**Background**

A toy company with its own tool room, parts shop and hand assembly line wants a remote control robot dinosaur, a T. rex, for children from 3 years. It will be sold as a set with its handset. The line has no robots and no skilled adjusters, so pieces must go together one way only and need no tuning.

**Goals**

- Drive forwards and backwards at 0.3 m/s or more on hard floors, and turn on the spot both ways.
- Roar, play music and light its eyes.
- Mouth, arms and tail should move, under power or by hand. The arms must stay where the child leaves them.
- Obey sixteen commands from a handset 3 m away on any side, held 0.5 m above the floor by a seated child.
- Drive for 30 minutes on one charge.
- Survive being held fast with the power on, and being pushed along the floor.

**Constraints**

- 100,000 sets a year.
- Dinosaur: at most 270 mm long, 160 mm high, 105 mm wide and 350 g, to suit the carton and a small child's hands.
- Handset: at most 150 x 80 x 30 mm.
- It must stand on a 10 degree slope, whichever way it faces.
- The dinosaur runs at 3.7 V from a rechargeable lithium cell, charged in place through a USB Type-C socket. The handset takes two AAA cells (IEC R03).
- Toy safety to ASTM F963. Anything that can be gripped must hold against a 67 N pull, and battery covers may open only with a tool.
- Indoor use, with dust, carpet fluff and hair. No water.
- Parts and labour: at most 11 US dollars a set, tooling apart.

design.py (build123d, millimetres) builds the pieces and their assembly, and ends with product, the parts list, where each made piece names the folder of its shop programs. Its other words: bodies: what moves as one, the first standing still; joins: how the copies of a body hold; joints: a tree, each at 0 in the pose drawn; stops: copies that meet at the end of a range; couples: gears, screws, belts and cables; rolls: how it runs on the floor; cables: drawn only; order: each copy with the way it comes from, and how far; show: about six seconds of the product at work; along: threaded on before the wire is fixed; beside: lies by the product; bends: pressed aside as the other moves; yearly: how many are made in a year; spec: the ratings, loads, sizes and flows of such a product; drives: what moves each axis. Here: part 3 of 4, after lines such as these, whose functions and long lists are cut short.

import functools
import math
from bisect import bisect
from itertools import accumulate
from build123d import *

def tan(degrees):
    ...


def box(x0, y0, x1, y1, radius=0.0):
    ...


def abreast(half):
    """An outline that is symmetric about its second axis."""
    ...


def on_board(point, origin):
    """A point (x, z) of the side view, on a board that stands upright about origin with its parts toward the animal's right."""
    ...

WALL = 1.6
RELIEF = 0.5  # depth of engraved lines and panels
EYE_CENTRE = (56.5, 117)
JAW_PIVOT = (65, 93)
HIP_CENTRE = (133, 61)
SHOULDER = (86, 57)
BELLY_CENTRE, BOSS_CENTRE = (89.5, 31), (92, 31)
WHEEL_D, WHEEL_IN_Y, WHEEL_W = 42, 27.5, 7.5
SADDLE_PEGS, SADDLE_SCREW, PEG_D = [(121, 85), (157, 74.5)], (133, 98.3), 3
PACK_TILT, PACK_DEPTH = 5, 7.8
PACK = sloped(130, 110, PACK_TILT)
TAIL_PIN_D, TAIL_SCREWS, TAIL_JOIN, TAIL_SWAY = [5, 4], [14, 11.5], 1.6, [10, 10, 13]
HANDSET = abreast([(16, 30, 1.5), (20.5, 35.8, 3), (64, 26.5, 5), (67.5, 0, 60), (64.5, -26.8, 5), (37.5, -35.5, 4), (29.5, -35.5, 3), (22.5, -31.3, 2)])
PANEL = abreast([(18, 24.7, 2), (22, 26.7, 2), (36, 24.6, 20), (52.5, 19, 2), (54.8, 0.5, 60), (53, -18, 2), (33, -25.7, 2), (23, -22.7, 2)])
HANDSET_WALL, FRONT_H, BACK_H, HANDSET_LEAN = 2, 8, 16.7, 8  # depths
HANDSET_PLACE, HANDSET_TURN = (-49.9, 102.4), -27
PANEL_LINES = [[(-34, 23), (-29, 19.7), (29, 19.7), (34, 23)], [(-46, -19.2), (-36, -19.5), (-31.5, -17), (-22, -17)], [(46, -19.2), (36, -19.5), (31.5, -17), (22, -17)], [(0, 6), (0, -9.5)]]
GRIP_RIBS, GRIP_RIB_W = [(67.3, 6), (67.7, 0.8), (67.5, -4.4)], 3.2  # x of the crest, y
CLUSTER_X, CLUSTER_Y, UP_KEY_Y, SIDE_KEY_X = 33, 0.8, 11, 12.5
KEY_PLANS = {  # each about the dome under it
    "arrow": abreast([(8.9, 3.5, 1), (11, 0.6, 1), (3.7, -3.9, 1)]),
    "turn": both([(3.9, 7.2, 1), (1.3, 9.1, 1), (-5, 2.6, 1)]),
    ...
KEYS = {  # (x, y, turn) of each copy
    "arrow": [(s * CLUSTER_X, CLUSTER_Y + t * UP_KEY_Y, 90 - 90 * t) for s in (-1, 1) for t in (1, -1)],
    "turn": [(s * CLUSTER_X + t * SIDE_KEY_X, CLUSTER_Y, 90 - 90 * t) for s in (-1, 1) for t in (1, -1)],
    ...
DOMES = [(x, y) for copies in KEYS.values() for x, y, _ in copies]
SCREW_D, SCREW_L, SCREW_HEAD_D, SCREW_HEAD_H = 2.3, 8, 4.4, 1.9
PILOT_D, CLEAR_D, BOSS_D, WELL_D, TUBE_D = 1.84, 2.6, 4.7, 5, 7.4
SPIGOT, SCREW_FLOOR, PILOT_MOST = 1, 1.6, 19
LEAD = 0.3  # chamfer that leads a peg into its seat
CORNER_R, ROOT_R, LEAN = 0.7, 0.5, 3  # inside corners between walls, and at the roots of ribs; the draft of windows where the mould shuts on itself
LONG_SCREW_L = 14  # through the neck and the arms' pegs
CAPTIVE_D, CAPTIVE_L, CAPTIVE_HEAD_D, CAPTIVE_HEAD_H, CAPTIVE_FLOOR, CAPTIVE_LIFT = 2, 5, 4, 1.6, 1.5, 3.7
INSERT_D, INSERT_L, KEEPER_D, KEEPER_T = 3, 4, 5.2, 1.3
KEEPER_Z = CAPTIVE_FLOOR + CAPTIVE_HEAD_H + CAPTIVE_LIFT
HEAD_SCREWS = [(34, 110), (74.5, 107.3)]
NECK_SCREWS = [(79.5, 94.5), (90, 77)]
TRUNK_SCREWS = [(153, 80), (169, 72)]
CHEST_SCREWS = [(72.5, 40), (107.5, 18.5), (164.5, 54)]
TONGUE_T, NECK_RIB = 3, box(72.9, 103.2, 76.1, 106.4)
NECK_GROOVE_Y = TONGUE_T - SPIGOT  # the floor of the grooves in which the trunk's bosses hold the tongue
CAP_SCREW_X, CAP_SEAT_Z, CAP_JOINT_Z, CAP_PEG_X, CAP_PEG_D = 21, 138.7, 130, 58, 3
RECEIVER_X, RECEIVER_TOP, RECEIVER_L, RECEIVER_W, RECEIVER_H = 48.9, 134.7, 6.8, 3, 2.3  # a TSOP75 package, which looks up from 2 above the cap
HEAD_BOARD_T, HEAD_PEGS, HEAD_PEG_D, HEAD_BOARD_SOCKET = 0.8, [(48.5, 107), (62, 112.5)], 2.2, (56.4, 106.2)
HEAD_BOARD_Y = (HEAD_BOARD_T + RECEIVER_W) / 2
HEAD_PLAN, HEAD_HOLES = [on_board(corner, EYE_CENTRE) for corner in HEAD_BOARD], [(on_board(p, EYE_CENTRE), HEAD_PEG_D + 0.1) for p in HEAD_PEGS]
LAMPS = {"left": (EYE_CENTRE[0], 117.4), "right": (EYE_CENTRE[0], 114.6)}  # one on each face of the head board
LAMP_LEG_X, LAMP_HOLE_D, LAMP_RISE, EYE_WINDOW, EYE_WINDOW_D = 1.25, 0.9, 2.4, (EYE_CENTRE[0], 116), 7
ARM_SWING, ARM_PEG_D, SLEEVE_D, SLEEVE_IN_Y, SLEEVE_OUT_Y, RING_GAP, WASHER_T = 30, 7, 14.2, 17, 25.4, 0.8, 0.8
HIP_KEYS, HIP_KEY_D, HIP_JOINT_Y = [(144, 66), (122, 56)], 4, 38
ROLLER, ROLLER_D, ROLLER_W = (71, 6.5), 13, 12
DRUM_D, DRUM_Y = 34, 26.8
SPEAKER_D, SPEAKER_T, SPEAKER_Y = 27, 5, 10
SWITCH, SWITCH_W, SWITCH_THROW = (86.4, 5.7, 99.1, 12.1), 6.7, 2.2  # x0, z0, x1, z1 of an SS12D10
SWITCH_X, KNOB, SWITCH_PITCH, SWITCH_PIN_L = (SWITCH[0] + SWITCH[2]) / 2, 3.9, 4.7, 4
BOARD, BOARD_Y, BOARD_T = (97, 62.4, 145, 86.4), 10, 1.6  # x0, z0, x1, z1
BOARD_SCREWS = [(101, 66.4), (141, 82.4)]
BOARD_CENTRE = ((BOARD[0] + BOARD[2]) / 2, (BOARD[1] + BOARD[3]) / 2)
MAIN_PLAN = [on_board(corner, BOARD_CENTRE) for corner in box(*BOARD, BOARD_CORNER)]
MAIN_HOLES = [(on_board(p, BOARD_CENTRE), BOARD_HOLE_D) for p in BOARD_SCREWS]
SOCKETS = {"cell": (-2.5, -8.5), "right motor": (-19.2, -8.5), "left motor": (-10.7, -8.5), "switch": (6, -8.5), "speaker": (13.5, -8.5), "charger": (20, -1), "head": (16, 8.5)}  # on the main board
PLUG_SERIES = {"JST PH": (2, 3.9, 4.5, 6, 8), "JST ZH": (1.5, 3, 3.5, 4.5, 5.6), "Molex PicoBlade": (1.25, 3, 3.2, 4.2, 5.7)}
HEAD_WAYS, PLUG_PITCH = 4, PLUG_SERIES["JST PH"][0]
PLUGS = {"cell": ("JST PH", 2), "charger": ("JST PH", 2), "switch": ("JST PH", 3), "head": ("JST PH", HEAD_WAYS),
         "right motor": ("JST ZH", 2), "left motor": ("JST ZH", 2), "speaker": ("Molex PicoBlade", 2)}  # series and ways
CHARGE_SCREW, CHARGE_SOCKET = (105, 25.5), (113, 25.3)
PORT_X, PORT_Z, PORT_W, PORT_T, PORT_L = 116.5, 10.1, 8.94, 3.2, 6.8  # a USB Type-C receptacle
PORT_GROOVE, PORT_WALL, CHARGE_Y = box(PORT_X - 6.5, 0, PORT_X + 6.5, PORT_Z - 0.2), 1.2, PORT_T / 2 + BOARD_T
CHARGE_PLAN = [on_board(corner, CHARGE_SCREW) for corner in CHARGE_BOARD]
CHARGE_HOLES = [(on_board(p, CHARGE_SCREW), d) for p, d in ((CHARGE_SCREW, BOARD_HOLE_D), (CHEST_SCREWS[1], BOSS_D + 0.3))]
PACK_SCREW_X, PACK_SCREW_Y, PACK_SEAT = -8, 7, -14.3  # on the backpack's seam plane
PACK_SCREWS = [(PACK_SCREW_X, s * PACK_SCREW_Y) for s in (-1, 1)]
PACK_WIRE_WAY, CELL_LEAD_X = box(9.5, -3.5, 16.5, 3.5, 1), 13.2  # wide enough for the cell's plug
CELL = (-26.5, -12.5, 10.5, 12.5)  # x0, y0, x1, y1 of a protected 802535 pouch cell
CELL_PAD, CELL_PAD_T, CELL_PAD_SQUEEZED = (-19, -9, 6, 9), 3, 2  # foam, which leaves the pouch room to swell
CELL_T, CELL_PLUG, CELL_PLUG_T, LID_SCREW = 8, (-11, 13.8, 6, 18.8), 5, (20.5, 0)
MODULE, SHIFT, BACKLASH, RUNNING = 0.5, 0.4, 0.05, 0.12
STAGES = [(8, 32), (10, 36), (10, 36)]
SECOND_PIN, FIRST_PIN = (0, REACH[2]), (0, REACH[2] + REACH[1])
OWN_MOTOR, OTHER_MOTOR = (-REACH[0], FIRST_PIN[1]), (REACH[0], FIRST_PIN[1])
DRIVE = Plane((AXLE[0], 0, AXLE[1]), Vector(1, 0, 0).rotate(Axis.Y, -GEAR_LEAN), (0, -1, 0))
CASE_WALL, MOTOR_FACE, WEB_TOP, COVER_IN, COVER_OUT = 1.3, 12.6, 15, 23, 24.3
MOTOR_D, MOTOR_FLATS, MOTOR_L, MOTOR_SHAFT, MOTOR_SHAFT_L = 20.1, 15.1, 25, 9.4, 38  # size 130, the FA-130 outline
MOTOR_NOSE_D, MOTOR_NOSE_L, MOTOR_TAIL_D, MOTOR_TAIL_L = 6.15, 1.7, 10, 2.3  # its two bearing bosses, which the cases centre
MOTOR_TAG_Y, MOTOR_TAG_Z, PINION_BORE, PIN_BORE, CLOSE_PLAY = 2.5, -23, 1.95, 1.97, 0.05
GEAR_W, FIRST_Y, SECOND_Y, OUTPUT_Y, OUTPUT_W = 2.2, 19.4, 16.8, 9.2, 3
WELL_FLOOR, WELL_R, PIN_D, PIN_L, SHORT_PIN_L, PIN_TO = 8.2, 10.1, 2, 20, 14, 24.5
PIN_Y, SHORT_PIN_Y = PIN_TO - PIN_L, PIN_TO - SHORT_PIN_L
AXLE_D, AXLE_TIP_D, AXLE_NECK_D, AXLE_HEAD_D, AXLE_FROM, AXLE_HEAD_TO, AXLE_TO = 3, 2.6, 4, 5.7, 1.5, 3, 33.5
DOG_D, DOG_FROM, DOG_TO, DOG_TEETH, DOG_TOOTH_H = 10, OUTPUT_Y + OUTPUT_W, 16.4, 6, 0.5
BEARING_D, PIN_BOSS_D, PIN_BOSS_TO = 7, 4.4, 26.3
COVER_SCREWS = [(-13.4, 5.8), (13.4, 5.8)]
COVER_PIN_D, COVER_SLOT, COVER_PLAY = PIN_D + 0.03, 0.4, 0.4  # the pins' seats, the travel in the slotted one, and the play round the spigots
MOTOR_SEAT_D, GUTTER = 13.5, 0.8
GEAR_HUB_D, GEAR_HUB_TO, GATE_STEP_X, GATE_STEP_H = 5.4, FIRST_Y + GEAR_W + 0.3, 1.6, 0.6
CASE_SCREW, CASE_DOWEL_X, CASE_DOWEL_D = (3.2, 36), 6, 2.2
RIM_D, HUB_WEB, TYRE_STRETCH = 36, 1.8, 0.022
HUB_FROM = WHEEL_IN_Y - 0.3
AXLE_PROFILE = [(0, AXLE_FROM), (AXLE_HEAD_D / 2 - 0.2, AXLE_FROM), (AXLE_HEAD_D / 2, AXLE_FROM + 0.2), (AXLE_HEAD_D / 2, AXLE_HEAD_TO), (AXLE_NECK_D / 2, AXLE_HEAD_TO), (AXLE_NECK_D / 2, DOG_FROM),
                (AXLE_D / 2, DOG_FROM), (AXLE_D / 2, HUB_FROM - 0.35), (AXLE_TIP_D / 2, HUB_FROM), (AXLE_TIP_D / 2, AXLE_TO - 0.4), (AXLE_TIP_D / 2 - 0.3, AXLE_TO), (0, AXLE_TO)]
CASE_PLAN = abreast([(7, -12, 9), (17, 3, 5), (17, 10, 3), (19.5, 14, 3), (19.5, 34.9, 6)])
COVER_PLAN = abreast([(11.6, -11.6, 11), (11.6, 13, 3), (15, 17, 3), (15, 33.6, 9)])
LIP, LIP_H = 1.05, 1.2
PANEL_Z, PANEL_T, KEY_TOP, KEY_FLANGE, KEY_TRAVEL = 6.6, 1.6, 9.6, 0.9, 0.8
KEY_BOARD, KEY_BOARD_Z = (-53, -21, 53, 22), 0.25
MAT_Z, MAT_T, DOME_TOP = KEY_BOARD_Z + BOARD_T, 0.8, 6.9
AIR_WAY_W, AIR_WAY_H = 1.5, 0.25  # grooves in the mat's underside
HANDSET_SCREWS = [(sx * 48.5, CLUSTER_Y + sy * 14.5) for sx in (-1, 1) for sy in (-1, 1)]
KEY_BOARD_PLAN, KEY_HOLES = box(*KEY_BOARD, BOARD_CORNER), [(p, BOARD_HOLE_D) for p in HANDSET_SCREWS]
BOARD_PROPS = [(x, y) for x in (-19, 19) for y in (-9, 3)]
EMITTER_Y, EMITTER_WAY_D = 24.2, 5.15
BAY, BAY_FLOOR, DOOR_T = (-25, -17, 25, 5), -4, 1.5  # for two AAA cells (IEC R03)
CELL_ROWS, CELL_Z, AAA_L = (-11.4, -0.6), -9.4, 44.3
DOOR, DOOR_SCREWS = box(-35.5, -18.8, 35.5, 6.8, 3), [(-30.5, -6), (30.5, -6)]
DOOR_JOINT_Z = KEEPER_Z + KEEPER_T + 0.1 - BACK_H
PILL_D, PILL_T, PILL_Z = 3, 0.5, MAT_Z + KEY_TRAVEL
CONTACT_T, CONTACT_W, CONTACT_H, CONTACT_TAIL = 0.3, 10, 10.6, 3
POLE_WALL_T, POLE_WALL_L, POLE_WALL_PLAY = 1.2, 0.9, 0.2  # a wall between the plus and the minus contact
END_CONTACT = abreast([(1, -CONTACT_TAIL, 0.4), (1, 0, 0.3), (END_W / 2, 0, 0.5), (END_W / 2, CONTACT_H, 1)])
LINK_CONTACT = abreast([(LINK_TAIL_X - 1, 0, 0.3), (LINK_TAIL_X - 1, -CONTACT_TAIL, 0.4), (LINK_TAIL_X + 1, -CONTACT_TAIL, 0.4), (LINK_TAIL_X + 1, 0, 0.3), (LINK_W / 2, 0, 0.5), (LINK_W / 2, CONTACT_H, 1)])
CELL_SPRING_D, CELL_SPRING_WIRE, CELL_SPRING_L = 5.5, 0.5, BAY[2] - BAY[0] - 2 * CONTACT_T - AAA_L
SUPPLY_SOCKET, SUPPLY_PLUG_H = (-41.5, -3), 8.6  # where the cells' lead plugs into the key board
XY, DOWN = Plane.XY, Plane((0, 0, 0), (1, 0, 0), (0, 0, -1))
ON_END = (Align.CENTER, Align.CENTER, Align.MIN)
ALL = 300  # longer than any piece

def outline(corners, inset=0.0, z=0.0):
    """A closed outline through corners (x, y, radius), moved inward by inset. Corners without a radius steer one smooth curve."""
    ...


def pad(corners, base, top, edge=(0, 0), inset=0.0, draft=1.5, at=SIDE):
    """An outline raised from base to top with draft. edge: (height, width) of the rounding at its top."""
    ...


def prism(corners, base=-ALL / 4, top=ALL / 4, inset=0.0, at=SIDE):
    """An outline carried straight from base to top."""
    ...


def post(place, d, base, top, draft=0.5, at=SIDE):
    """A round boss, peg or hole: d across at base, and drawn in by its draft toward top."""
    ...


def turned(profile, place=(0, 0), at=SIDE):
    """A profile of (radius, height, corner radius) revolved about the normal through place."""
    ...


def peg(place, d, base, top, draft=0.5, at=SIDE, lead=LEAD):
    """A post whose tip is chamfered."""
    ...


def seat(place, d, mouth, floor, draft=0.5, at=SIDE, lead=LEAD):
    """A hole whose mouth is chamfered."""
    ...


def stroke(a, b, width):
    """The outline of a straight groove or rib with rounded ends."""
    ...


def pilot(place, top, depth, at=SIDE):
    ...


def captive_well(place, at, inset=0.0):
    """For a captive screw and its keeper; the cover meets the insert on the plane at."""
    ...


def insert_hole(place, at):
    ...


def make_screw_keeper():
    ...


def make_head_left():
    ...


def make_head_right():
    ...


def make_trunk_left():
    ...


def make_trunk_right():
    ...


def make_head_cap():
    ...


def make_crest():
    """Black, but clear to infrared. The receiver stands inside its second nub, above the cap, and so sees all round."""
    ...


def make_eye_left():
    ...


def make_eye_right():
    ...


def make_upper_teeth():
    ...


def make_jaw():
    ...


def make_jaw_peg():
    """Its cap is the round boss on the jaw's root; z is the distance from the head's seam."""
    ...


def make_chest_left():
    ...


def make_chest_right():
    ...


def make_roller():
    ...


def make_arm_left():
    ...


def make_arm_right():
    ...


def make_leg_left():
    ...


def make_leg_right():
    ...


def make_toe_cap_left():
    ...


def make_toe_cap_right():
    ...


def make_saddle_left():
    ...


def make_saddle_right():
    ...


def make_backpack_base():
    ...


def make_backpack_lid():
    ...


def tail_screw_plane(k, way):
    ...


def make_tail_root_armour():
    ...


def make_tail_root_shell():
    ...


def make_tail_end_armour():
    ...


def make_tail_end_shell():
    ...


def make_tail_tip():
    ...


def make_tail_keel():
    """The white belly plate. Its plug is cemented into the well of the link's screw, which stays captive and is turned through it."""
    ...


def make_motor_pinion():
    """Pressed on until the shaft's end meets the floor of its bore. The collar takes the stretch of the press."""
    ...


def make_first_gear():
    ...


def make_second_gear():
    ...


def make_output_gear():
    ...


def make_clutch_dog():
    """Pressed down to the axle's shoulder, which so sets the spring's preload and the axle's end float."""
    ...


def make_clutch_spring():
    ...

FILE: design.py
def make_axle():
    """Knurled under the dog and the wheel; its head is the inner journal, and its neck carries the output gear."""
    with BuildPart() as axle:
        with BuildSketch(Plane.XZ):
            Polygon(*AXLE_PROFILE, align=None)
        revolve(axis=Axis.Z)
    return axle.part


def make_wheel_hub():
    rim, inner, outer, bore = RIM_D / 2, WHEEL_IN_Y, WHEEL_IN_Y + WHEEL_W, AXLE_TIP_D / 2 - 0.02
    middle = (inner + outer) / 2
    with BuildPart() as hub:
        add(turned([(bore + 0.3, HUB_FROM), (3.2, HUB_FROM), (3.3, outer - HUB_WEB, HUB_WEB / 2), (rim - 1.7, outer - HUB_WEB, HUB_WEB / 2), (rim - 1.5, inner), (rim, inner), (rim, middle - 1), (rim + 0.7, middle - 0.8), (rim + 0.8, middle), (rim + 0.7, middle + 0.8),
                    (rim, middle + 1), (rim, outer), (0, outer), (0, AXLE_TO), (bore, AXLE_TO), (bore, HUB_FROM + 0.4)], at=XY))
        spoke = pad(box(3, -0.55, rim - 1.2, 0.55), outer - 1.5, inner + 1, draft=0.5, at=XY)
        add([spoke.rotate(Axis.Z, 60 * k) for k in range(6)])
    return hub.part


def make_tyre():
    """Its bore is drawn as moulded, before it is stretched over the rim."""
    rim, inner, outer = RIM_D / 2 * (1 - TYRE_STRETCH), WHEEL_IN_Y, WHEEL_IN_Y + WHEEL_W
    middle = (inner + outer) / 2
    with BuildPart() as tyre:
        add(turned([(rim, inner), (WHEEL_D / 2 - 0.1, inner, 1.2), (WHEEL_D / 2, middle), (WHEEL_D / 2 - 0.1, outer, 1.2), (rim, outer), (rim, middle + 1.1), (rim + 0.85, middle + 0.85), (rim + 0.85, middle - 0.85), (rim, middle - 1.1)], at=XY))
    return tyre.part


def motor_plan(place, grow):
    """The section of a 130 can, lying with its flats along the train."""
    x, y, flat, r = *place, MOTOR_FLATS / 2 + grow, MOTOR_D / 2 + grow
    rise = math.sqrt(r * r - flat * flat)
    return Wire([Edge.make_three_point_arc((x - flat, y + rise), (x, y + r), (x + flat, y + rise)), Edge.make_line((x + flat, y + rise), (x + flat, y - rise)),
                 Edge.make_three_point_arc((x + flat, y - rise), (x, y - r), (x - flat, y - rise)), Edge.make_line((x - flat, y - rise), (x - flat, y + rise))])


def motor_sleeve(place, wall, draft, top):
    """Rises from the cases' joint, 0.2 and a wall clear of the can."""
    with BuildPart() as sleeve:
        for z in (0, top):
            grow = 0.2 + wall - z * tan(draft)
            with BuildSketch(XY.offset(z)) as plan:
                add(Face(motor_plan(place, grow)))
                fillet(plan.vertices(), CORNER_R + grow)
        loft(ruled=True)
    return sleeve.part


def motor_pocket(place):
    """The motor stands on a round seat, clear of the fillet round the floor."""
    with BuildPart() as pocket:
        add(motor_sleeve(place, 0, 0.55, MOTOR_FACE + GUTTER))
        fillet(pocket.faces().sort_by(Axis.Z)[-1].edges(), CORNER_R)
        add(post(place, MOTOR_SEAT_D, MOTOR_FACE, WEB_TOP, -10, XY), mode=Mode.SUBTRACT)
    return pocket.part


def cup(place, d, floor, top, draft, radius):
    """A well with a rounded floor, or the outside of its wall; it widens toward its top."""
    return turned([(0, floor), (d / 2, floor, radius), (d / 2 + (top - floor) * tan(draft), top), (0, top)], place, XY)


def case_wells(inset=0.0):
    """Room for the output gear, the second pinion and the clutch spring, sunk from the web's outer face."""
    return [cup((0, 0), 2 * (WELL_R - inset), WELL_FLOOR + inset, WEB_TOP, 0.7, CORNER_R - inset), post(SECOND_PIN, 7.2 - 2 * inset, OUTPUT_Y - 0.4 + inset, WEB_TOP, -0.5, XY),
            post((0, 0), AXLE_HEAD_D + RUNNING - 2 * inset, AXLE_FROM - 0.2 + inset, WELL_FLOOR + 1, -0.5, XY)]


def case_screw_well(inset=0.0):
    return post(CASE_SCREW, WELL_D - 2 * inset, SPIGOT + SCREW_FLOOR + inset, WEB_TOP, -0.7, XY)


def make_gear_case():
    """Holds the front of its own motor and the back of the other drive's. The two cases meet at z = 0, on each other's spigot and dowel."""
    ear, boss = CASE_SCREW, (-CASE_SCREW[0], CASE_SCREW[1])
    with BuildPart() as case:
        add(pad(CASE_PLAN, WEB_TOP, MOTOR_FACE, at=XY))
        add([motor_sleeve(place, CASE_WALL, -0.6, MOTOR_FACE) for place in (OWN_MOTOR, OTHER_MOTOR)])
        add([cup((0, 0), 2 * (WELL_R + CASE_WALL), WELL_FLOOR - CASE_WALL, MOTOR_FACE, 1, CORNER_R + CASE_WALL), post((0, 0), AXLE_HEAD_D + 2 * CASE_WALL + 0.1, 0, WELL_FLOOR, -0.7, XY),
             pad(box(-5.5, 8, 5.5, 17, 1), WELL_FLOOR - CASE_WALL + 0.5, MOTOR_FACE, draft=-0.7, at=XY), post(SECOND_PIN, PIN_BOSS_D, PIN_Y - 1.2, OUTPUT_Y, -0.7, XY),
             post(FIRST_PIN, PIN_BOSS_D, 0, WEB_TOP + 0.4, -0.6, XY), post(boss, BOSS_D + 0.3, 0, WEB_TOP, -0.7, XY), post(ear, TUBE_D, 0, WEB_TOP, -0.7, XY),
             pad(stroke(boss, (boss[0] - 2.2, boss[1] - 4), 2), 0, MOTOR_FACE, draft=-0.7, at=XY), pad(stroke(boss, ear, 2), 0, WEB_TOP, draft=-0.7, at=XY)])
        add([*(post((s * CASE_DOWEL_X, 0), PIN_BOSS_D, 0, WELL_FLOOR - 0.5, -0.7, XY) for s in (-1, 1)), peg((CASE_DOWEL_X, 0), CASE_DOWEL_D, 0, -2, at=XY), peg(boss, BOSS_D, 0, -SPIGOT, at=XY)])
        add([motor_pocket(place) for place in (OWN_MOTOR, OTHER_MOTOR)], mode=Mode.SUBTRACT)
        add([pad(box(OTHER_MOTOR[0] + 6, OTHER_MOTOR[1] - 4.5, OTHER_MOTOR[0] + 10, OTHER_MOTOR[1] + 4.5), 0, MOTOR_FACE, draft=0.5, at=XY),  # way out for the motor's leads
             *(seat(place, d + CLOSE_PLAY, MOTOR_FACE, 16, 0, XY) for place, d in ((OWN_MOTOR, MOTOR_NOSE_D), (OTHER_MOTOR, MOTOR_TAIL_D))), *case_wells()], mode=Mode.SUBTRACT)
        add([seat(FIRST_PIN, PIN_BORE, WEB_TOP + 0.4, SHORT_PIN_Y, 0, XY), post(FIRST_PIN, PIN_D, 0, SHORT_PIN_Y - CASE_WALL, 0.8, XY), seat(SECOND_PIN, PIN_BORE, OUTPUT_Y - 0.4, PIN_Y, 0, XY),
             *(seat(p, BOSS_D + COVER_PLAY, WEB_TOP, WEB_TOP - SPIGOT, at=XY, lead=0.2) + post(p, CLEAR_D, 12, WEB_TOP, 0, XY) for p in COVER_SCREWS),
             seat(ear, BOSS_D + CLOSE_PLAY, 0, SPIGOT, at=XY) + post(ear, CLEAR_D, 0, 3, 0, XY) + case_screw_well(), pilot(boss, -SPIGOT, 14, XY),
             seat((-CASE_DOWEL_X, 0), CASE_DOWEL_D + CLOSE_PLAY, 0, 6, at=XY)], mode=Mode.SUBTRACT)
    return case.part

def make_gear_cover():
    """The two gear pins dowel it to the case, one in a round seat and one in a slot. Its three outer bosses carry the gearbox in the chest."""
    pins, thrust, edge = (FIRST_PIN, SECOND_PIN), GEAR_HUB_TO + 0.2, (CORNER_R + CASE_WALL,) * 2
    with BuildPart() as room:
        add(pad(COVER_PLAN, WEB_TOP, COVER_IN, edge, CASE_WALL, 0.7, XY))
        # The bearing's inner end takes the dog's thrust, and is open toward the second gear.
        add([post((0, 0), BEARING_D - 0.4, DOG_TO + 0.2, COVER_OUT, -0.5, XY) - pad(box(-5, 0.5, 5, 6), WEB_TOP, FIRST_Y + 0.3, draft=1, at=XY),
             *(post(p, PIN_BOSS_D, thrust, COVER_OUT, 0, XY) for p in pins)], mode=Mode.SUBTRACT)
    with BuildPart() as cover:
        add([pad(COVER_PLAN, WEB_TOP, COVER_OUT, edge, draft=0.7, at=XY), *(post(p, BOSS_D + 0.8, WEB_TOP, COVER_IN, at=XY) for p in COVER_SCREWS)])
        add([peg((0, 0), BEARING_D, COVER_OUT, DRUM_Y, 1, XY, 0.5), *(peg(p, PIN_BOSS_D, COVER_OUT, PIN_BOSS_TO, 0, XY, 0.5) for p in pins)])
        add(room.part, mode=Mode.SUBTRACT)
        add([peg(p, BOSS_D, WEB_TOP, WEB_TOP - SPIGOT, at=XY) for p in COVER_SCREWS])
        add([post((0, 0), AXLE_D + RUNNING, 15, 28, 0, XY) + post((0, 0), AXLE_D + RUNNING, COVER_OUT, 15, -1, XY), seat(SECOND_PIN, COVER_PIN_D, thrust, PIN_TO + 0.5, 0, XY, 0.4),
             *(pilot(p, WEB_TOP - SPIGOT, 7.6, XY) for p in COVER_SCREWS)], mode=Mode.SUBTRACT)
        for lead, depth, taper in ((0, PIN_TO + 0.5 - thrust, 0), (LEAD, LEAD, 45)):
            with BuildSketch(XY.offset(thrust)), Locations(FIRST_PIN):
                SlotCenterToCenter(COVER_SLOT, COVER_PIN_D + 2 * lead, rotation=90)
            extrude(amount=depth, taper=taper, mode=Mode.SUBTRACT)
    return cover.part


# ---------------------------------------------------------------- handset


def emitter_way():
    return post((0, 0), EMITTER_WAY_D, -EMITTER_Y, -36, 0)


def grip_ribs(height, draft):
    return [pad(box(s * 63, y - GRIP_RIB_W / 2, s * x, y + GRIP_RIB_W / 2, 0.6), 0, height, draft=draft, at=XY) for x, y in GRIP_RIBS for s in (-1, 1)]


def make_handset_front():
    with BuildPart() as shell:
        add([pad(HANDSET, 0, FRONT_H, (4, 3.5), draft=2, at=XY), *grip_ribs(4.5, 3)])
        with BuildPart(mode=Mode.SUBTRACT):
            add(pad(HANDSET, 0, FRONT_H - HANDSET_WALL, (4, 3.5), HANDSET_WALL, draft=2, at=XY))
            add(pad(PANEL, PANEL_Z - 1.4, FRONT_H, inset=-1.5, draft=-1, at=XY), mode=Mode.SUBTRACT)
        add([prism(HANDSET, 0, LIP_H + 0.15, LIP - 0.1, XY), prism(PANEL, PANEL_Z, 10, -0.15, XY), prism(PANEL, 0, 10, 1.3, XY), emitter_way()], mode=Mode.SUBTRACT)
        add(prism(abreast([(21.5, -26.3, 1), (27, -32, 0), (27, -37, 0)]), FRONT_H - RELIEF, 10, at=XY), mode=Mode.SUBTRACT)
    return shell.part


def bay(inset=0.0):
    return pad(box(*BAY, 0.6), BAY_FLOOR - inset, -BACK_H - 1, inset=inset - 0.02, draft=-0.5, at=XY)


def door_recess(inset=0.0):
    return [prism(DOOR, DOOR_T - BACK_H - inset, -BACK_H - 1, inset - 0.15, XY), *(post(p, TUBE_D + 0.3 - 2 * inset, DOOR_JOINT_Z - inset, -BACK_H, -0.5, XY) for p in DOOR_SCREWS)]


def handset_wells(inset=0.0):
    return [post(p, WELL_D - 2 * inset, KEY_BOARD_Z - SCREW_FLOOR - inset, -BACK_H - 1, -0.5, XY) for p in HANDSET_SCREWS]


def make_handset_back():
    x0, y0, x1, y1 = BAY
    with BuildPart() as room:
        add(pad(HANDSET, 0, HANDSET_WALL - BACK_H, (3, 2.5), HANDSET_WALL, HANDSET_LEAN, XY))
        add([bay(-1.4), *door_recess(-1.4), *(post(p, TUBE_D, 0, -BACK_H, -0.5, XY) for p in HANDSET_SCREWS), *(post(p, 2 * INSERT_D, DOOR_JOINT_Z + INSERT_L + 2.2, DOOR_JOINT_Z, -0.5, XY) for p in DOOR_SCREWS)], mode=Mode.SUBTRACT)
    with BuildPart() as shell:
        add([pad(HANDSET, 0, -BACK_H, (3, 2.5), draft=HANDSET_LEAN, at=XY), *(pad(box(s * 57.5 - 1.8, -31.3, s * 57.5 + 1.8, -26, 0.8), 0, -3.5, draft=5, at=XY) for s in (-1, 1)), *grip_ribs(-6, HANDSET_LEAN)])
        add([room.part, bay(), *door_recess()], mode=Mode.SUBTRACT)
        add([prism(HANDSET, 0, LIP_H, LIP, XY) - prism(HANDSET, 0, LIP_H, HANDSET_WALL, XY),
             *(post(p, TUBE_D, 0, KEY_BOARD_Z, 0, XY) for p in HANDSET_SCREWS), *(post(p, 2.6, BAY_FLOOR + 1, KEY_BOARD_Z, at=XY) for p in BOARD_PROPS)])
        # Ribs keep the contact plates against the bay's ends.
        middle = (y0 + y1) / 2
        ribs = [box(s * 23.4 - 0.55, a, s * 23.4 + 0.55, b) for s in (-1, 1) for a, b in ((y0 - 0.5, y0 + 1.5), (middle - 1.3, middle + 1.3), (y1 - 1.5, y1 + 0.5))]
        # A wall parts the two end contacts over their whole height; its foot runs into the middle rib.
        pole_wall, foot = (box(x1 - length, middle - POLE_WALL_T / 2, x1 + 0.5, middle + POLE_WALL_T / 2) for length in (POLE_WALL_L, 2 * POLE_WALL_L))
        add([pad(rib, BAY_FLOOR + 0.5, BAY_FLOOR - 2, draft=0.5, at=XY) for rib in (*ribs, foot)])
        add(pad(pole_wall, BAY_FLOOR + 0.5, BAY_FLOOR - CONTACT_H, draft=0.5, at=XY))
        add([*(well + post(p, CLEAR_D, 1, -3, 0, XY) for p, well in zip(HANDSET_SCREWS, handset_wells())), *(insert_hole((x, -y), DOWN.offset(-DOOR_JOINT_Z)) for x, y in DOOR_SCREWS),
             *(prism(box(x, y - 1.3, x + 1, y + 1.3), BAY_FLOOR - 0.1, 0, at=XY) for x in (x0, x1 - 1) for y in CELL_ROWS),
             emitter_way(), prism(box(-EMITTER_WAY_D / 2, EMITTER_Y, EMITTER_WAY_D / 2, 36), 0, 2, at=XY)], mode=Mode.SUBTRACT)
    return shell.part


def door_wells(inset=0.0):
    return [captive_well((x, -y), DOWN.offset(-DOOR_JOINT_Z), inset) for x, y in DOOR_SCREWS]


def make_battery_door():
    with BuildPart() as door:
        add([prism(DOOR, -BACK_H, DOOR_T - BACK_H, at=XY), *(peg(p, TUBE_D + 0.1, DOOR_T - BACK_H, DOOR_JOINT_Z, at=XY) for p in DOOR_SCREWS)])
        add(door_wells(), mode=Mode.SUBTRACT)
    return door.part


def make_key_panel():
    top = PANEL_Z + PANEL_T
    with BuildPart() as panel:
        add(pad(PANEL, PANEL_Z, top, (0.5, 0.5), at=XY))
        add([post(p, BOSS_D, MAT_Z, PANEL_Z, -0.5, XY) for p in HANDSET_SCREWS])
        add([Pos(x, y) * Rot(0, 0, turn) * prism(KEY_PLANS[kind], 5, 10, -0.2, XY) for kind, copies in KEYS.items() for x, y, turn in copies], mode=Mode.SUBTRACT)
        with BuildSketch(XY.offset(top)):
            for line in PANEL_LINES:
                for a, b in zip(line, line[1:]):
                    SlotCenterPoint(((a[0] + b[0]) / 2, (a[1] + b[1]) / 2), b, 0.8)
        extrude(amount=-0.4, mode=Mode.SUBTRACT)
        add([pilot(p, MAT_Z, top - MAT_Z - 1, XY) for p in HANDSET_SCREWS], mode=Mode.SUBTRACT)
    return panel.part


def key(kind):
    with BuildPart() as cap:
        add([prism(KEY_PLANS[kind], PANEL_Z - KEY_FLANGE, PANEL_Z, -0.7, XY), pad(KEY_PLANS[kind], PANEL_Z, KEY_TOP, (0.5, 0.5), draft=1, at=XY)])
        add(post((0, 0), 3.9, PANEL_Z - KEY_FLANGE, DOME_TOP, 3, XY), mode=Mode.SUBTRACT)
    return cap.part


def make_arrow_key():
    return key("arrow")


def make_turn_key():
    return key("turn")


def make_centre_key():
    return key("centre")


def make_function_key():
    return key("function")


def make_power_key():
    return key("power")


def make_corner_key():
    return key("corner")


def make_contact_mat():
    """Sixteen domes on thin webs, each drawn 0.1 into its key. A carbon pill is moulded in under each, and bridges the comb below it."""
    x0, y0, x1, y1 = KEY_BOARD
    foot, shoulder = PILL_Z + PILL_T, MAT_Z + 2.4
    dome = [(0, foot), (1.7, foot), (1.75, shoulder - 0.7), (3.1, MAT_Z + 0.4), (3.1, MAT_Z), (3.9, MAT_Z), (3.9, MAT_Z + 0.5), (1.8, shoulder), (1.7, DOME_TOP + 0.1), (0, DOME_TOP + 0.1)]
    with BuildPart() as mat:
        with BuildSketch(XY.offset(MAT_Z)):
            add(Face(outline(box(x0, y0, x1, y1, 2))))
            with Locations(*DOMES):
                Circle(3.1, mode=Mode.SUBTRACT)
            with Locations(*HANDSET_SCREWS):
                Circle(BOSS_D / 2 + 0.05, mode=Mode.SUBTRACT)
        extrude(amount=MAT_T)
        add([turned(dome, place, XY) for place in DOMES])
        # Air ways lead from both sides of each dome to the mat's edges.
        with BuildSketch(XY.offset(MAT_Z)):
            with Locations((0, CLUSTER_Y)):
                Rectangle(ALL, AIR_WAY_W)
            with Locations(*sorted({(x, 0) for x, y in DOMES if y != CLUSTER_Y})):
                Rectangle(AIR_WAY_W, ALL)
        extrude(amount=AIR_WAY_H, mode=Mode.SUBTRACT)
    return mat.part


def bare_board(corners, holes, thickness=BOARD_T):
    """holes: (place, diameter) of each."""
    with BuildPart() as board:
        with BuildSketch():
            add(Face(outline(corners)))
            for place, d in holes:
                with Locations(place):
                    Circle(d / 2, mode=Mode.SUBTRACT)
        extrude(amount=thickness)
    return board.part


def make_key_board():
    """Its parts face the back of the handset, and its key contacts lie on the underside."""
    return bare_board(KEY_BOARD_PLAN, KEY_HOLES)


def make_main_board():
    return bare_board(MAIN_PLAN, MAIN_HOLES)


def make_head_board():
    """Carries the receiver on its tongue, both eye lamps and the head's socket."""
    legs = [(on_board((x + s * LAMP_LEG_X, z), EYE_CENTRE), LAMP_HOLE_D) for x, z in LAMPS.values() for s in (-1, 1)]
    return bare_board(HEAD_PLAN, [*HEAD_HOLES, *legs], HEAD_BOARD_T)


def make_charge_board():
    return bare_board(CHARGE_PLAN, CHARGE_HOLES)


def contact(plan):
    """A flat plate that the bay's end backs. Its tails pass through the bay's floor and are twisted there; they are drawn straight"""
    with BuildPart() as plate:
        with BuildSketch():
            add(Face(outline(plan)))
        extrude(amount=CONTACT_T)
    return plate.part


def make_end_contact():
    return contact(END_CONTACT)


def make_link_contact():
    return contact(LINK_CONTACT)


def make_cell_spring():
    with BuildPart() as spring:
        Cylinder(CELL_SPRING_D / 2, CELL_SPRING_L, align=ON_END)
        Cylinder(CELL_SPRING_D / 2 - CELL_SPRING_WIRE, CELL_SPRING_L, align=ON_END, mode=Mode.SUBTRACT)
    return spring.part


# ---------------------------------------------------------------- bought parts


def tapping_screw(length):
    r, head = SCREW_D / 2, SCREW_HEAD_D / 2
    with BuildPart() as part:
        add(turned([(0, -length), (0.25, -length), (r, 1.84 - length), (r, 0), (head, 0), (head, 1.1), (1.45, SCREW_HEAD_H), (0, SCREW_HEAD_H)], at=XY))
        with BuildSketch(XY.offset(SCREW_HEAD_H)):
            Rectangle(2.3, 0.55)
            Rectangle(0.55, 2.3)
        extrude(amount=-1, mode=Mode.SUBTRACT)
    return part.part


def make_screw():
    return tapping_screw(SCREW_L)


def make_long_screw():
    return tapping_screw(LONG_SCREW_L)


def make_captive_screw():
    r, head = CAPTIVE_D / 2, CAPTIVE_HEAD_D / 2
    with BuildPart() as part:
        add(turned([(0, -CAPTIVE_L), (r - 0.24, -CAPTIVE_L), (r, 0.24 - CAPTIVE_L), (r, 0), (head, 0), (head, 0.72), (1.2, CAPTIVE_HEAD_H), (0, CAPTIVE_HEAD_H)], at=XY))
        with BuildSketch(XY.offset(CAPTIVE_HEAD_H)):
            Rectangle(1.9, 0.5)
            Rectangle(0.5, 1.9)
        extrude(amount=-0.9, mode=Mode.SUBTRACT)
    return part.part


def make_insert():
    with BuildPart() as part:
        Cylinder(INSERT_D / 2, INSERT_L, align=(Align.CENTER, Align.CENTER, Align.MAX))
        Hole(CAPTIVE_D / 2)
    return part.part


def steel_pin(length):
    with BuildPart() as pin:
        Cylinder(PIN_D / 2, length, align=ON_END)
        chamfer(pin.edges().filter_by(GeomType.CIRCLE), 0.2)
    return pin.part


def make_steel_pin():
    return steel_pin(PIN_L)


def make_short_pin():
    return steel_pin(SHORT_PIN_L)


def make_washer():
    with BuildPart() as washer:
        Cylinder(4.5, WASHER_T, align=ON_END)
        Hole(1.6)
    return washer.part


def make_friction_ring():
    with BuildPart() as ring:
        Torus(ARM_PEG_D / 2 + 0.5, 0.5)
    return ring.part


def make_motor_can():
    with BuildPart() as can:
        with BuildSketch():
            add(Face(motor_plan((0, 0), 0)))
        extrude(amount=-MOTOR_L)
        add([post((0, 0), MOTOR_NOSE_D, 0, MOTOR_NOSE_L, 0, XY), post((0, 0), MOTOR_TAIL_D, -MOTOR_L, -MOTOR_L - MOTOR_TAIL_L, 0, XY)])
        with Locations(*((-MOTOR_FLATS / 2, y, MOTOR_TAG_Z) for y in (-MOTOR_TAG_Y, MOTOR_TAG_Y))):
            Box(3, 1.5, 0.4)
        add([post((0, 0), 2.05, -MOTOR_SHAFT_L, 2, 0, XY), post((0, 0), 13, -18, -3, 0, XY)], mode=Mode.SUBTRACT)
    return can.part


def make_motor_rotor():
    with BuildPart() as rotor:
        add([post((0, 0), 2, MOTOR_SHAFT - MOTOR_SHAFT_L, MOTOR_SHAFT, 0, XY), post((0, 0), 12.4, -17.9, -3.1, 0, XY)])
    return rotor.part


def lamp(d, length):
    with BuildPart() as led:
        add(turned([(0, 0), (d / 2 + 0.4, 0), (d / 2 + 0.4, 1), (d / 2, 1), (d / 2, length, d / 2 - 0.15), (0, length)], at=XY))
        with Locations((-LAMP_LEG_X, 0, 0), (LAMP_LEG_X, 0, 0)):
            Box(0.5, 0.5, 4, align=(Align.CENTER, Align.CENTER, Align.MAX))
    return led.part


def make_eye_lamp():
    return lamp(3, 5.16)


def make_emitter():
    return lamp(5, 8.6)


def make_receiver():
    """Its window is the top, z = 0."""
    with BuildPart() as part:
        Box(RECEIVER_L, RECEIVER_W, RECEIVER_H, align=(Align.CENTER, Align.CENTER, Align.MAX))
        chamfer(part.faces().sort_by(Axis.Z)[-1].edges(), 0.4)
    return part.part


def make_usb_socket():
    """USB Type-C receptacle; its mouth is z = 0."""
    with BuildPart() as part:
        with BuildSketch():
            SlotOverall(PORT_W, PORT_T)
        extrude(amount=PORT_L)
        with BuildSketch():
            SlotOverall(8.34, 2.56)
        extrude(amount=6.2, mode=Mode.SUBTRACT)
        with Locations((0, 0, 1.75)):
            Box(6.7, 0.7, 4.5, align=ON_END)
    return part.part


def make_speaker():
    """Its face is z = 0, its magnet below."""
    r = SPEAKER_D / 2
    with BuildPart() as part:
        add(turned([(0, -1), (4, -1.6), (r - 1.5, -0.5), (r - 1.5, 0), (r, 0), (r, -2), (r - 2, -2), (6.5, -3), (6.5, -SPEAKER_T), (0, -SPEAKER_T)], at=XY))
    return part.part


def make_switch_body():
    x0, z0, x1, z1 = SWITCH
    with BuildPart() as part:
        Box(x1 - x0, SWITCH_W, z1 - z0, align=ON_END)
        with Locations((0, 0, 0.5)):
            Box(KNOB + 2.5 + SWITCH_THROW, KNOB + 1.1, 1.6, align=ON_END, mode=Mode.SUBTRACT)
        Box(KNOB + 0.2 + SWITCH_THROW, KNOB + 0.1, 0.5, align=ON_END, mode=Mode.SUBTRACT)
        with Locations(*((k * SWITCH_PITCH, 0, z1 - z0) for k in (-1, 0, 1))):
            Box(1.3, 0.8, SWITCH_PIN_L, align=ON_END)
    return part.part


def make_switch_slider():
    with BuildPart() as part:
        with Locations((0, 0, 0.55)):
            Box(KNOB + 2.5, KNOB + 1, 1.5, align=ON_END)
            Box(KNOB, KNOB, 3.55, align=(Align.CENTER, Align.CENTER, Align.MAX))
    return part.part


def make_pouch_cell():
    with BuildPart() as cell:
        add(prism(box(*CELL, 1), 0, CELL_T, at=XY))
    return cell.part


def make_cell_pad():
    with BuildPart() as foam:
        add(prism(box(*CELL_PAD, 1), 0, CELL_PAD_T, at=XY))
    return foam.part


def make_cell_plug():
    with BuildPart() as plug:
        add(prism(box(*CELL_PLUG, 0.4), 0, CELL_PLUG_T, at=XY))
    return plug.part


def make_carbon_pill():
    with BuildPart() as pill:
        Cylinder(PILL_D / 2, PILL_T, align=ON_END)
    return pill.part


def make_dry_cell():
    with BuildPart() as cell:
        add(turned([(0, 0), (4.75, 0), (5.15, 0.5), (5.15, 42.6), (4.75, 43.1), (1.85, 43.1), (1.85, AAA_L), (0, AAA_L)], at=XY))
    return cell.part


def socket(series, ways):
    """A keyed upright header, with its plug in it."""
    pitch, ends, width, height, mated = PLUG_SERIES[series]
    length = pitch * (ways - 1) + ends
    with BuildPart() as part:
        Box(length, width, height, align=ON_END)
        with Locations((0, 0, height)):
            Box(length - 0.7, width - 1.1, mated - height, align=ON_END)
    return part.part


def make_socket():
    return socket(*PLUGS["cell"])


def make_switch_socket():
    return socket(*PLUGS["switch"])


def make_motor_socket():
    return socket(*PLUGS["left motor"])


def make_speaker_socket():
    return socket(*PLUGS["speaker"])


def make_supply_socket():
    """The surface-mounted JST PH header, with its plug in it."""
    with BuildPart() as part:
        Box(5, 7.95, 6.6, align=ON_END)
        with Locations((0, 0, 6.6)):
            Box(3.4, 5.2, SUPPLY_PLUG_H - 6.6, align=ON_END)
    return part.part


def make_head_socket():
    return socket(*PLUGS["head"])


# ---------------------------------------------------------------- places


def across(place, y, way):
    """A part whose z points along +y (way 1) or -y (way -1)."""
    return Pos(place[0], y, place[1]) * Rot(-90 * way, 0, 0)


def upright(origin, y):
    """A board whose back lies y to the left of the seam."""
    return Plane((origin[0], -y, origin[1]), (-1, 0, 0), (0, 1, 0)).location


SIDES = {"left": -1, "right": 1}
DRIVES = [DRIVE.location, DRIVE.location * Rot(0, 180, 0)]
ON_BOARD, IN_HEAD, IN_BELLY = upright(BOARD_CENTRE, BOARD_Y), upright(EYE_CENTRE, HEAD_BOARD_Y), upright(CHARGE_SCREW, CHARGE_Y)
HEAD_PLUG, CHARGE_PLUG = IN_HEAD * Pos(*on_board(HEAD_BOARD_SOCKET, EYE_CENTRE), HEAD_BOARD_T), IN_BELLY * Pos(*on_board(CHARGE_SOCKET, CHARGE_SCREW), BOARD_T)
MAIN_PLUGS = {lead: ON_BOARD * Pos(*place, BOARD_T) for lead, place in SOCKETS.items()}
IN_HAND = Pos(*HANDSET_PLACE, -HANDSET[5][1] * math.cos(math.radians(HANDSET_LEAN))) * Rot(0, 0, HANDSET_TURN) * Rot(90 - HANDSET_LEAN, 0, 0)
AT_SWITCH = Pos(SWITCH_X, 0, SWITCH[1])
FLIP = Rot(180, 0, 0)
HEAD_Y = SPIGOT + SCREW_FLOOR
COVER_JOINTS = [PACK.location * Pos(*LID_SCREW), *(IN_HAND * Pos(*p, DOOR_JOINT_Z) * FLIP for p in DOOR_SCREWS)]
BAY_END = BAY[2] - CONTACT_T
PLATE = Rot(0, 0, 90) * Rot(-90, 0, 0)  # stands a contact plate on the bay's floor, facing -x
KEY_PLACES = {kind: [IN_HAND * Pos(x, y) * Rot(0, 0, turn) for x, y, turn in copies] for kind, copies in KEYS.items()}

if __name__ == "__main__":
    screw, long_screw, pin = make_screw(), make_long_screw(), make_steel_pin()
    copies = lambda piece, places: [place * piece for place in places]
    driven = lambda piece, place=Location(): copies(piece, [drive * place for drive in DRIVES])
    assembly = Compound(children=[
        Location() * make_chest_left(),  # Chest left-1
        Location() * make_chest_right(),  # Chest right-1
        *copies(screw, [across(p, HEAD_Y, 1) for p in CHEST_SCREWS]),  # Chest screw
        Location() * make_trunk_left(),  # Trunk left-1
        Location() * make_trunk_right(),  # Trunk right-1
        *copies(screw, [across(p, HEAD_Y, 1) for p in TRUNK_SCREWS]),  # Trunk screw
        *copies(long_screw, [across(p, NECK_GROOVE_Y + HEAD_Y, 1) for p in NECK_SCREWS]),  # Neck screw
        Location() * make_saddle_left(),  # Saddle left-1
        Location() * make_saddle_right(),  # Saddle right-1
        across(SADDLE_SCREW, HEAD_Y, 1) * screw,  # Saddle screw-1
        PACK.location * make_backpack_base(),  # Backpack base-1
        PACK.location * make_backpack_lid(),  # Backpack lid-1
        *copies(screw, [PACK.location * Pos(*p, PACK_SEAT + SCREW_FLOOR) for p in PACK_SCREWS]),  # Backpack screw
        *copies(make_insert(), COVER_JOINTS),  # Insert
        *copies(make_captive_screw(), [joint * Pos(0, 0, CAPTIVE_FLOOR) for joint in COVER_JOINTS]),  # Captive screw
        *copies(make_screw_keeper(), [joint * Pos(0, 0, KEEPER_Z) for joint in COVER_JOINTS]),  # Screw keeper
        PACK.location * Pos(0, 0, WALL - PACK_DEPTH) * make_pouch_cell(),  # Pouch cell-1
        PACK.location * Pos(0, 0, WALL - PACK_DEPTH + CELL_T) * make_cell_pad(),  # Cell pad-1
        PACK.location * Pos(0, 0, WALL - PACK_DEPTH) * make_cell_plug(),  # Cell plug-1
        Location() * make_head_left(),  # Head left-1
        Location() * make_head_right(),  # Head right-1
        *copies(screw, [across(p, HEAD_Y, 1) for p in HEAD_SCREWS]),  # Head screw
        Location() * make_head_cap(),  # Head cap-1
        Location() * make_crest(),  # Crest-1
        Location() * make_upper_teeth(),  # Upper teeth-1
        Pos(CAP_SCREW_X, 0, CAP_JOINT_Z - SCREW_FLOOR) * FLIP * screw,  # Cap screw-1
        Location() * make_eye_left(),  # Eye left-1
        Location() * make_eye_right(),  # Eye right-1
        IN_HEAD * make_head_board(),  # Head board-1
        *copies(make_eye_lamp(), [across(LAMPS[side], HEAD_BOARD_T / 2 - HEAD_BOARD_Y + s * (HEAD_BOARD_T / 2 + LAMP_RISE), s) for side, s in SIDES.items()]),  # Eye lamp
        Pos(RECEIVER_X, HEAD_BOARD_T / 2, RECEIVER_TOP) * make_receiver(),  # Receiver-1
        Location() * make_jaw(),  # Jaw-1
        *copies(make_jaw_peg(), [across(JAW_PIVOT, 0, s) for s in SIDES.values()]),  # Jaw peg
        Location() * make_arm_left(),  # Arm left-1
        Location() * make_arm_right(),  # Arm right-1
        *copies(make_friction_ring(), [across(SHOULDER, s * (SLEEVE_IN_Y - RING_GAP / 2), s) for s in SIDES.values()]),  # Friction ring
        *copies(make_washer(), [across(SHOULDER, s * (SLEEVE_IN_Y - RING_GAP), -s) for s in SIDES.values()]),  # Arm washer
        *copies(long_screw, [across(SHOULDER, s * (SLEEVE_IN_Y - RING_GAP - WASHER_T), -s) for s in SIDES.values()]),  # Arm screw
        Location() * make_leg_left(),  # Leg left-1
        Location() * make_leg_right(),  # Leg right-1
        Location() * make_toe_cap_left(),  # Toe cap left-1
        Location() * make_toe_cap_right(),  # Toe cap right-1
        *copies(screw, [across(HIP_CENTRE, s * (HIP_JOINT_Y + SCREW_FLOOR), s) for s in SIDES.values()]),  # Hip screw
        Location() * make_tail_root_shell(),  # Tail root shell-1
        Location() * make_tail_root_armour(),  # Tail root armour-1
        Location() * make_tail_keel(),  # Tail keel-1
        Location() * make_tail_end_shell(),  # Tail end shell-1
        Location() * make_tail_end_armour(),  # Tail end armour-1
        Location() * make_tail_tip(),  # Tail tip-1
        *copies(screw, [tail_screw_plane(k, -1).location * Pos(0, 0, TAIL_JOIN + HEAD_Y) for k in (0, 1)]),  # Tail screw
        *driven(make_gear_case()),  # Gear case
        *driven(make_gear_cover()),  # Gear cover
        *copies(screw, [drive * Pos(*p, MOTOR_FACE) * FLIP for drive in DRIVES for p in COVER_SCREWS]),  # Cover screw
        *driven(screw, Pos(*CASE_SCREW, HEAD_Y)),  # Case screw
        *driven(make_motor_can(), Pos(*OWN_MOTOR, MOTOR_FACE)),  # Motor can
        *driven(make_motor_rotor(), Pos(*OWN_MOTOR, MOTOR_FACE)),  # Motor rotor
        *driven(make_motor_pinion(), Pos(*OWN_MOTOR) * Rot(0, 0, 180 / STAGES[0][0])),  # Motor pinion
        *driven(make_first_gear(), Pos(*FIRST_PIN)),  # First gear
        *driven(make_second_gear(), Pos(*SECOND_PIN)),  # Second gear
        *driven(pin, Pos(*SECOND_PIN, PIN_Y)),  # Gear pin
        *driven(make_short_pin(), Pos(*FIRST_PIN, SHORT_PIN_Y)),  # Short gear pin
        *driven(make_output_gear()),  # Output gear
        *driven(make_clutch_dog()),  # Clutch dog
        *driven(make_clutch_spring(), Pos(0, 0, AXLE_HEAD_TO)),  # Clutch spring
        *driven(make_axle()),  # Axle
        *driven(make_wheel_hub()),  # Wheel hub
        *driven(make_tyre()),  # Tyre
        across(ROLLER, 0, 1) * make_roller(),  # Roller-1
        across(ROLLER, -PIN_L / 2, 1) * pin,  # Roller pin-1
        across(BOSS_CENTRE, SPEAKER_Y, 1) * make_speaker(),  # Speaker-1
        AT_SWITCH * make_switch_body(),  # Switch body-1
        AT_SWITCH * Pos(SWITCH_THROW / 2, 0, 0) * make_switch_slider(),  # Switch slider-1
        ON_BOARD * make_main_board(),  # Main board-1
        IN_BELLY * make_charge_board(),  # Charge board-1
        Pos(PORT_X, 0, PORT_Z) * make_usb_socket(),  # USB socket-1
        *copies(screw, [*(across(p, BOARD_T - BOARD_Y, 1) for p in BOARD_SCREWS), across(CHARGE_SCREW, BOARD_T - CHARGE_Y, 1)]),  # Board screw
        *copies(make_socket(), [MAIN_PLUGS["cell"], MAIN_PLUGS["charger"], CHARGE_PLUG]),  # Socket
        *copies(make_motor_socket(), [MAIN_PLUGS[f"{side} motor"] for side in SIDES]),  # Motor socket
        MAIN_PLUGS["switch"] * make_switch_socket(),  # Switch socket-1
        MAIN_PLUGS["speaker"] * make_speaker_socket(),  # Speaker socket-1
        *copies(make_head_socket(), [MAIN_PLUGS["head"], HEAD_PLUG]),  # Head socket
        IN_HAND * make_handset_front(),  # Handset front-1
        IN_HAND * make_handset_back(),  # Handset back-1
        IN_HAND * make_key_panel(),  # Key panel-1
        *copies(make_arrow_key(), KEY_PLACES["arrow"]),  # Arrow key
        *copies(make_turn_key(), KEY_PLACES["turn"]),  # Turn key
        *copies(make_centre_key(), KEY_PLACES["centre"]),  # Centre key

        *copies(make_function_key(), KEY_PLACES["function"]),  # Function key
        *copies(make_power_key(), KEY_PLACES["power"]),  # Power key
        *copies(make_corner_key(), KEY_PLACES["corner"]),  # Corner key
        IN_HAND * make_contact_mat(),  # Contact mat-1
        *copies(make_carbon_pill(), [IN_HAND * Pos(*p, PILL_Z) for p in DOMES]),  # Carbon pill
        IN_HAND * Pos(0, 0, MAT_Z) * Rot(0, 180, 0) * make_key_board(),  # Key board-1
        IN_HAND * Pos(*SUPPLY_SOCKET, KEY_BOARD_Z) * FLIP * make_supply_socket(),  # Supply socket-1
        IN_HAND * Pos(0, EMITTER_Y - 1, 0) * Rot(-90, 0, 0) * make_emitter(),  # Emitter-1
        *copies(screw, [IN_HAND * Pos(*p, KEY_BOARD_Z - SCREW_FLOOR) * FLIP for p in HANDSET_SCREWS]),  # Handset screw
        *copies(make_end_contact(), [IN_HAND * Pos(BAY[2], y, BAY_FLOOR) * PLATE for y in CELL_ROWS]),  # End contact
        IN_HAND * Pos(-BAY_END, sum(CELL_ROWS) / 2, BAY_FLOOR) * PLATE * make_link_contact(),  # Link contact-1
        *copies(make_cell_spring(), [IN_HAND * Pos(s * BAY_END, y, CELL_Z) * Rot(0, -90 * s, 0) for s, y in zip((-1, 1), CELL_ROWS)]),  # Cell spring
        *copies(make_dry_cell(), [IN_HAND * Pos(s * (BAY_END - CELL_SPRING_L), y, CELL_Z) * Rot(0, -90 * s, 0) for s, y in zip((-1, 1), CELL_ROWS)]),  # Dry cell
        IN_HAND * make_battery_door(),  # Battery door-1
    ])


# ---------------------------------------------------------------- wiring

WIRE_D, BEND = 0.9, 3.2  # 28 AWG
NECK_GAP, NECK_HOLE = (81.2, 89), (71, 89.4)


def spot(place, *point):
    return (place * Pos(*point)).position


def station(place, point, way):
    """A point and a direction, both given on a placed part."""
    return spot(place, *point), spot(place, *way) - place.position


def listed(vector):
    return [round(v, 4) for v in vector]


def wire(colour, *stations):
    """A lead through (point, direction) stations, all on the frame."""
    return {"d": WIRE_D, "finish": f"{colour} plastic", "through": [["frame", listed(Vector(p)), listed(Vector(way).normalized())] for p, way in stations]}


def plug(lead, pin, place=None):
    """Where a lead leaves its plug, on the main board unless another place is given; pins count from 0."""
    series, ways = PLUGS[lead]
    pitch, *_, mated = PLUG_SERIES[series]
    return spot(place or MAIN_PLUGS[lead], (pin - (ways - 1) / 2) * pitch, 0, mated)


def into_plug(socket, pin):
    """A lead that rises beside the board, and turns over into its plug."""
    end = plug(socket, pin)
    return (end + (0, BEND, -BEND), (0, 0, 1)), (end, (0, -1, 0))


def motor_lead(drive, side, pin):
    """Out through the slot of the other gear case, and up along the gearbox."""
    tag = Vector(OWN_MOTOR[0] - MOTOR_FLATS / 2 - 1.5, OWN_MOTOR[1] + (1 - 2 * pin) * MOTOR_TAG_Y, MOTOR_FACE + MOTOR_TAG_Z)
    out, end = BEND + 1.2 * pin, plug(f"{side} motor", pin if side == "left" else 1 - pin)
    return wire(("red", "black")[pin], station(drive, tag, (-1, 0, 0)), station(drive, tag + (-out, out, 0), (0, 1, 0)),
                (end + ((-16, 10 + pin, -5) if side == "left" else (7 + pin, 5.5 + pin, -3.5)), (-SIDES[side], 0, 0.7)), (end, (0, -1, 0)))


def speaker_lead(pin):
    start = Vector(BOSS_CENTRE[0] + 3 * (1 - 2 * pin), SPEAKER_Y - 2.6, BOSS_CENTRE[1] + 8)
    return wire("yellow", (start, (0, -1, 0)), (start + (1, -BEND - 0.5, BEND + 1), (0.4, 0, 1)), *into_plug("speaker", pin))


def switch_lead(pin):
    start = spot(AT_SWITCH, SWITCH_PITCH * pin, 0, SWITCH[3] - SWITCH[1] + SWITCH_PIN_L)
    return wire("red", (start, (0, 0, 1)), (start + (8 - 3 * pin, 0, 17), (0.3, 0, 1)), (start + (15 - 3 * pin, 1, 37), (0.6, 0.1, 1)), *into_plug("switch", pin))


def head_lead(pin):
    """From the main board, between the neck's two bosses and through the throat to the head board. Its bow lets the head slide off its tongue."""
    start, y = plug("head", pin), TONGUE_T + 5.4 - pin
    end = plug("head", pin, HEAD_PLUG)
    return wire(("red", "black", "yellow", "white")[pin], (start, (0, 1, 0)), ((start.X + 6, y + 4, start.Z - 7), (0, 0.2, -1)), ((98, y + 6, 67), (-1, 0, 0.2)), ((96.5, y + 3, 86), (-0.5, -0.2, 1)),
                ((NECK_GAP[0], y, NECK_GAP[1]), (-1, 0, 0.1)), ((NECK_HOLE[0], y - 2.7, NECK_HOLE[1]), (-1, -0.1, 0.2)), (end + (1.5, BEND + 1, -BEND - 2), (-0.4, 0.1, 1)), (end, (0, -1, 0)))


def charge_lead(pin):
    start = plug("charger", pin, CHARGE_PLUG)
    return wire(("black", "red")[pin], (start, (0, 1, 0)), (start + (-1, BEND + 0.3, BEND + 1), (-0.4, 0, 1)), ((108.5 - 1.5 * pin, 10, 44), (0, 0, 1)), *into_plug("charger", pin))


def cell_leads(pin):
    """From the pouch to its plug in the backpack, and from there down to the board."""
    colour, end, pack = ("red", "black")[pin], plug("cell", 1 - pin), PACK.location
    y, down, z = CELL_PLUG[1] + 2 + 1.3 * pin, CELL_LEAD_X + 1.3 * pin, WALL - PACK_DEPTH + 3.2
    return [wire(colour, station(pack, (CELL_PLUG[0] - y + CELL[3], CELL[3], z), (0, 1, 0)), station(pack, (CELL_PLUG[0], y, z), (1, 0, 0))),
            wire(colour, station(pack, (CELL_PLUG[2], y, z), (1, 0, 0)), station(pack, (down, 10, z), (0, -1, 0)), station(pack, (down, 0.5, -9), (0, 0, -1)),
                 station(pack, (down, 1, -18), (0, 0.3, -1)), (end + (0.5, BEND + 0.5, BEND + 1), (-0.4, 0, -1)), (end, (0, -1, 0)))]


def contact_lead(pin):
    """From a contact's tail round the bay to its far end: long enough to be plugged in while the back shell lies beside the front."""
    s, (x, y) = 2 * pin - 1, SUPPLY_SOCKET
    flank = BAY[3] + 5 if pin else BAY[1] - 4.5
    return wire(("red", "black")[pin], *(station(IN_HAND, *stop) for stop in (
        ((BAY[2], CELL_ROWS[pin], -1.6), (1, 0, 0)), ((BAY[2] + 5, flank - 4 * s, -3.5), (0, s, -0.4)), ((BAY[2] - 2, flank, -7), (-1, 0, -0.1)), ((BAY[0] - 4, flank, -9), (-1, 0, -0.1)),
        ((x, y + s * (BEND + 1.2), KEY_BOARD_Z - SUPPLY_PLUG_H - BEND - 0.2), (0, -s, 0)), ((x, y + s * PLUG_PITCH / 2, KEY_BOARD_Z - SUPPLY_PLUG_H), (0, 0, 1)))))


# Rail: one protected 3.7 V, 600 mAh pouch cell, through its plug, the slide switch and a 1.5 A resettable fuse; 2 A at most.
# Charging: 5 V from the USB socket under the belly, through the charge board's MCP73831 (0.25 A) and its own pair to the cell, ahead of the switch.
# Each wheel motor (0.4 A at most when running, 0.9 A stalled) hangs on its own bridge of four 4 A transistors, by its own pair and plug. Every gate has its own pin,
# so that no leg conducts through and the motors can coast. The controller reads a shunt under both bridges, and stops the motors after a second over 0.85 A.
# The speaker hangs on a linear transistor stage behind a voice chip, which holds the roars and the music, and lights the eyes while it plays.
# The head board takes plus, ground, the receiver's signal and the lamps' drive by a four-way lead with a plug at each end.
# No lead fits a socket of another pin-out: cell and charger take PH of 2 ways, the switch PH of 3, the head PH of 4, the motors ZH (1 A) and the speaker PicoBlade.
# The switch cuts all but the charger. The handset runs on two AAA cells, 3 V, 0.1 A in pulses, through a plug, a 0.2 A resettable fuse and a reverse-cell guard.
CABLES = [
    *cell_leads(0), *cell_leads(1),
    *(motor_lead(drive, side, pin) for drive, side in zip(DRIVES, SIDES) for pin in (0, 1)),
    *(lead(pin) for lead in (speaker_lead, switch_lead, charge_lead, contact_lead) for pin in (0, 1)),
    *(head_lead(pin) for pin in range(HEAD_WAYS))]


# ---------------------------------------------------------------- product

LIME, WHITE, GREY, BLACK, SLATE = "#a8c81e plastic", "#ece9e2 plastic", "#7c7c80 plastic", "#161616 plastic", "#40444a plastic"
HANDED = {"Chest": WHITE, "Trunk": LIME, "Head": LIME, "Saddle": GREY, "Arm": GREY, "Leg": LIME, "Toe cap": GREY}
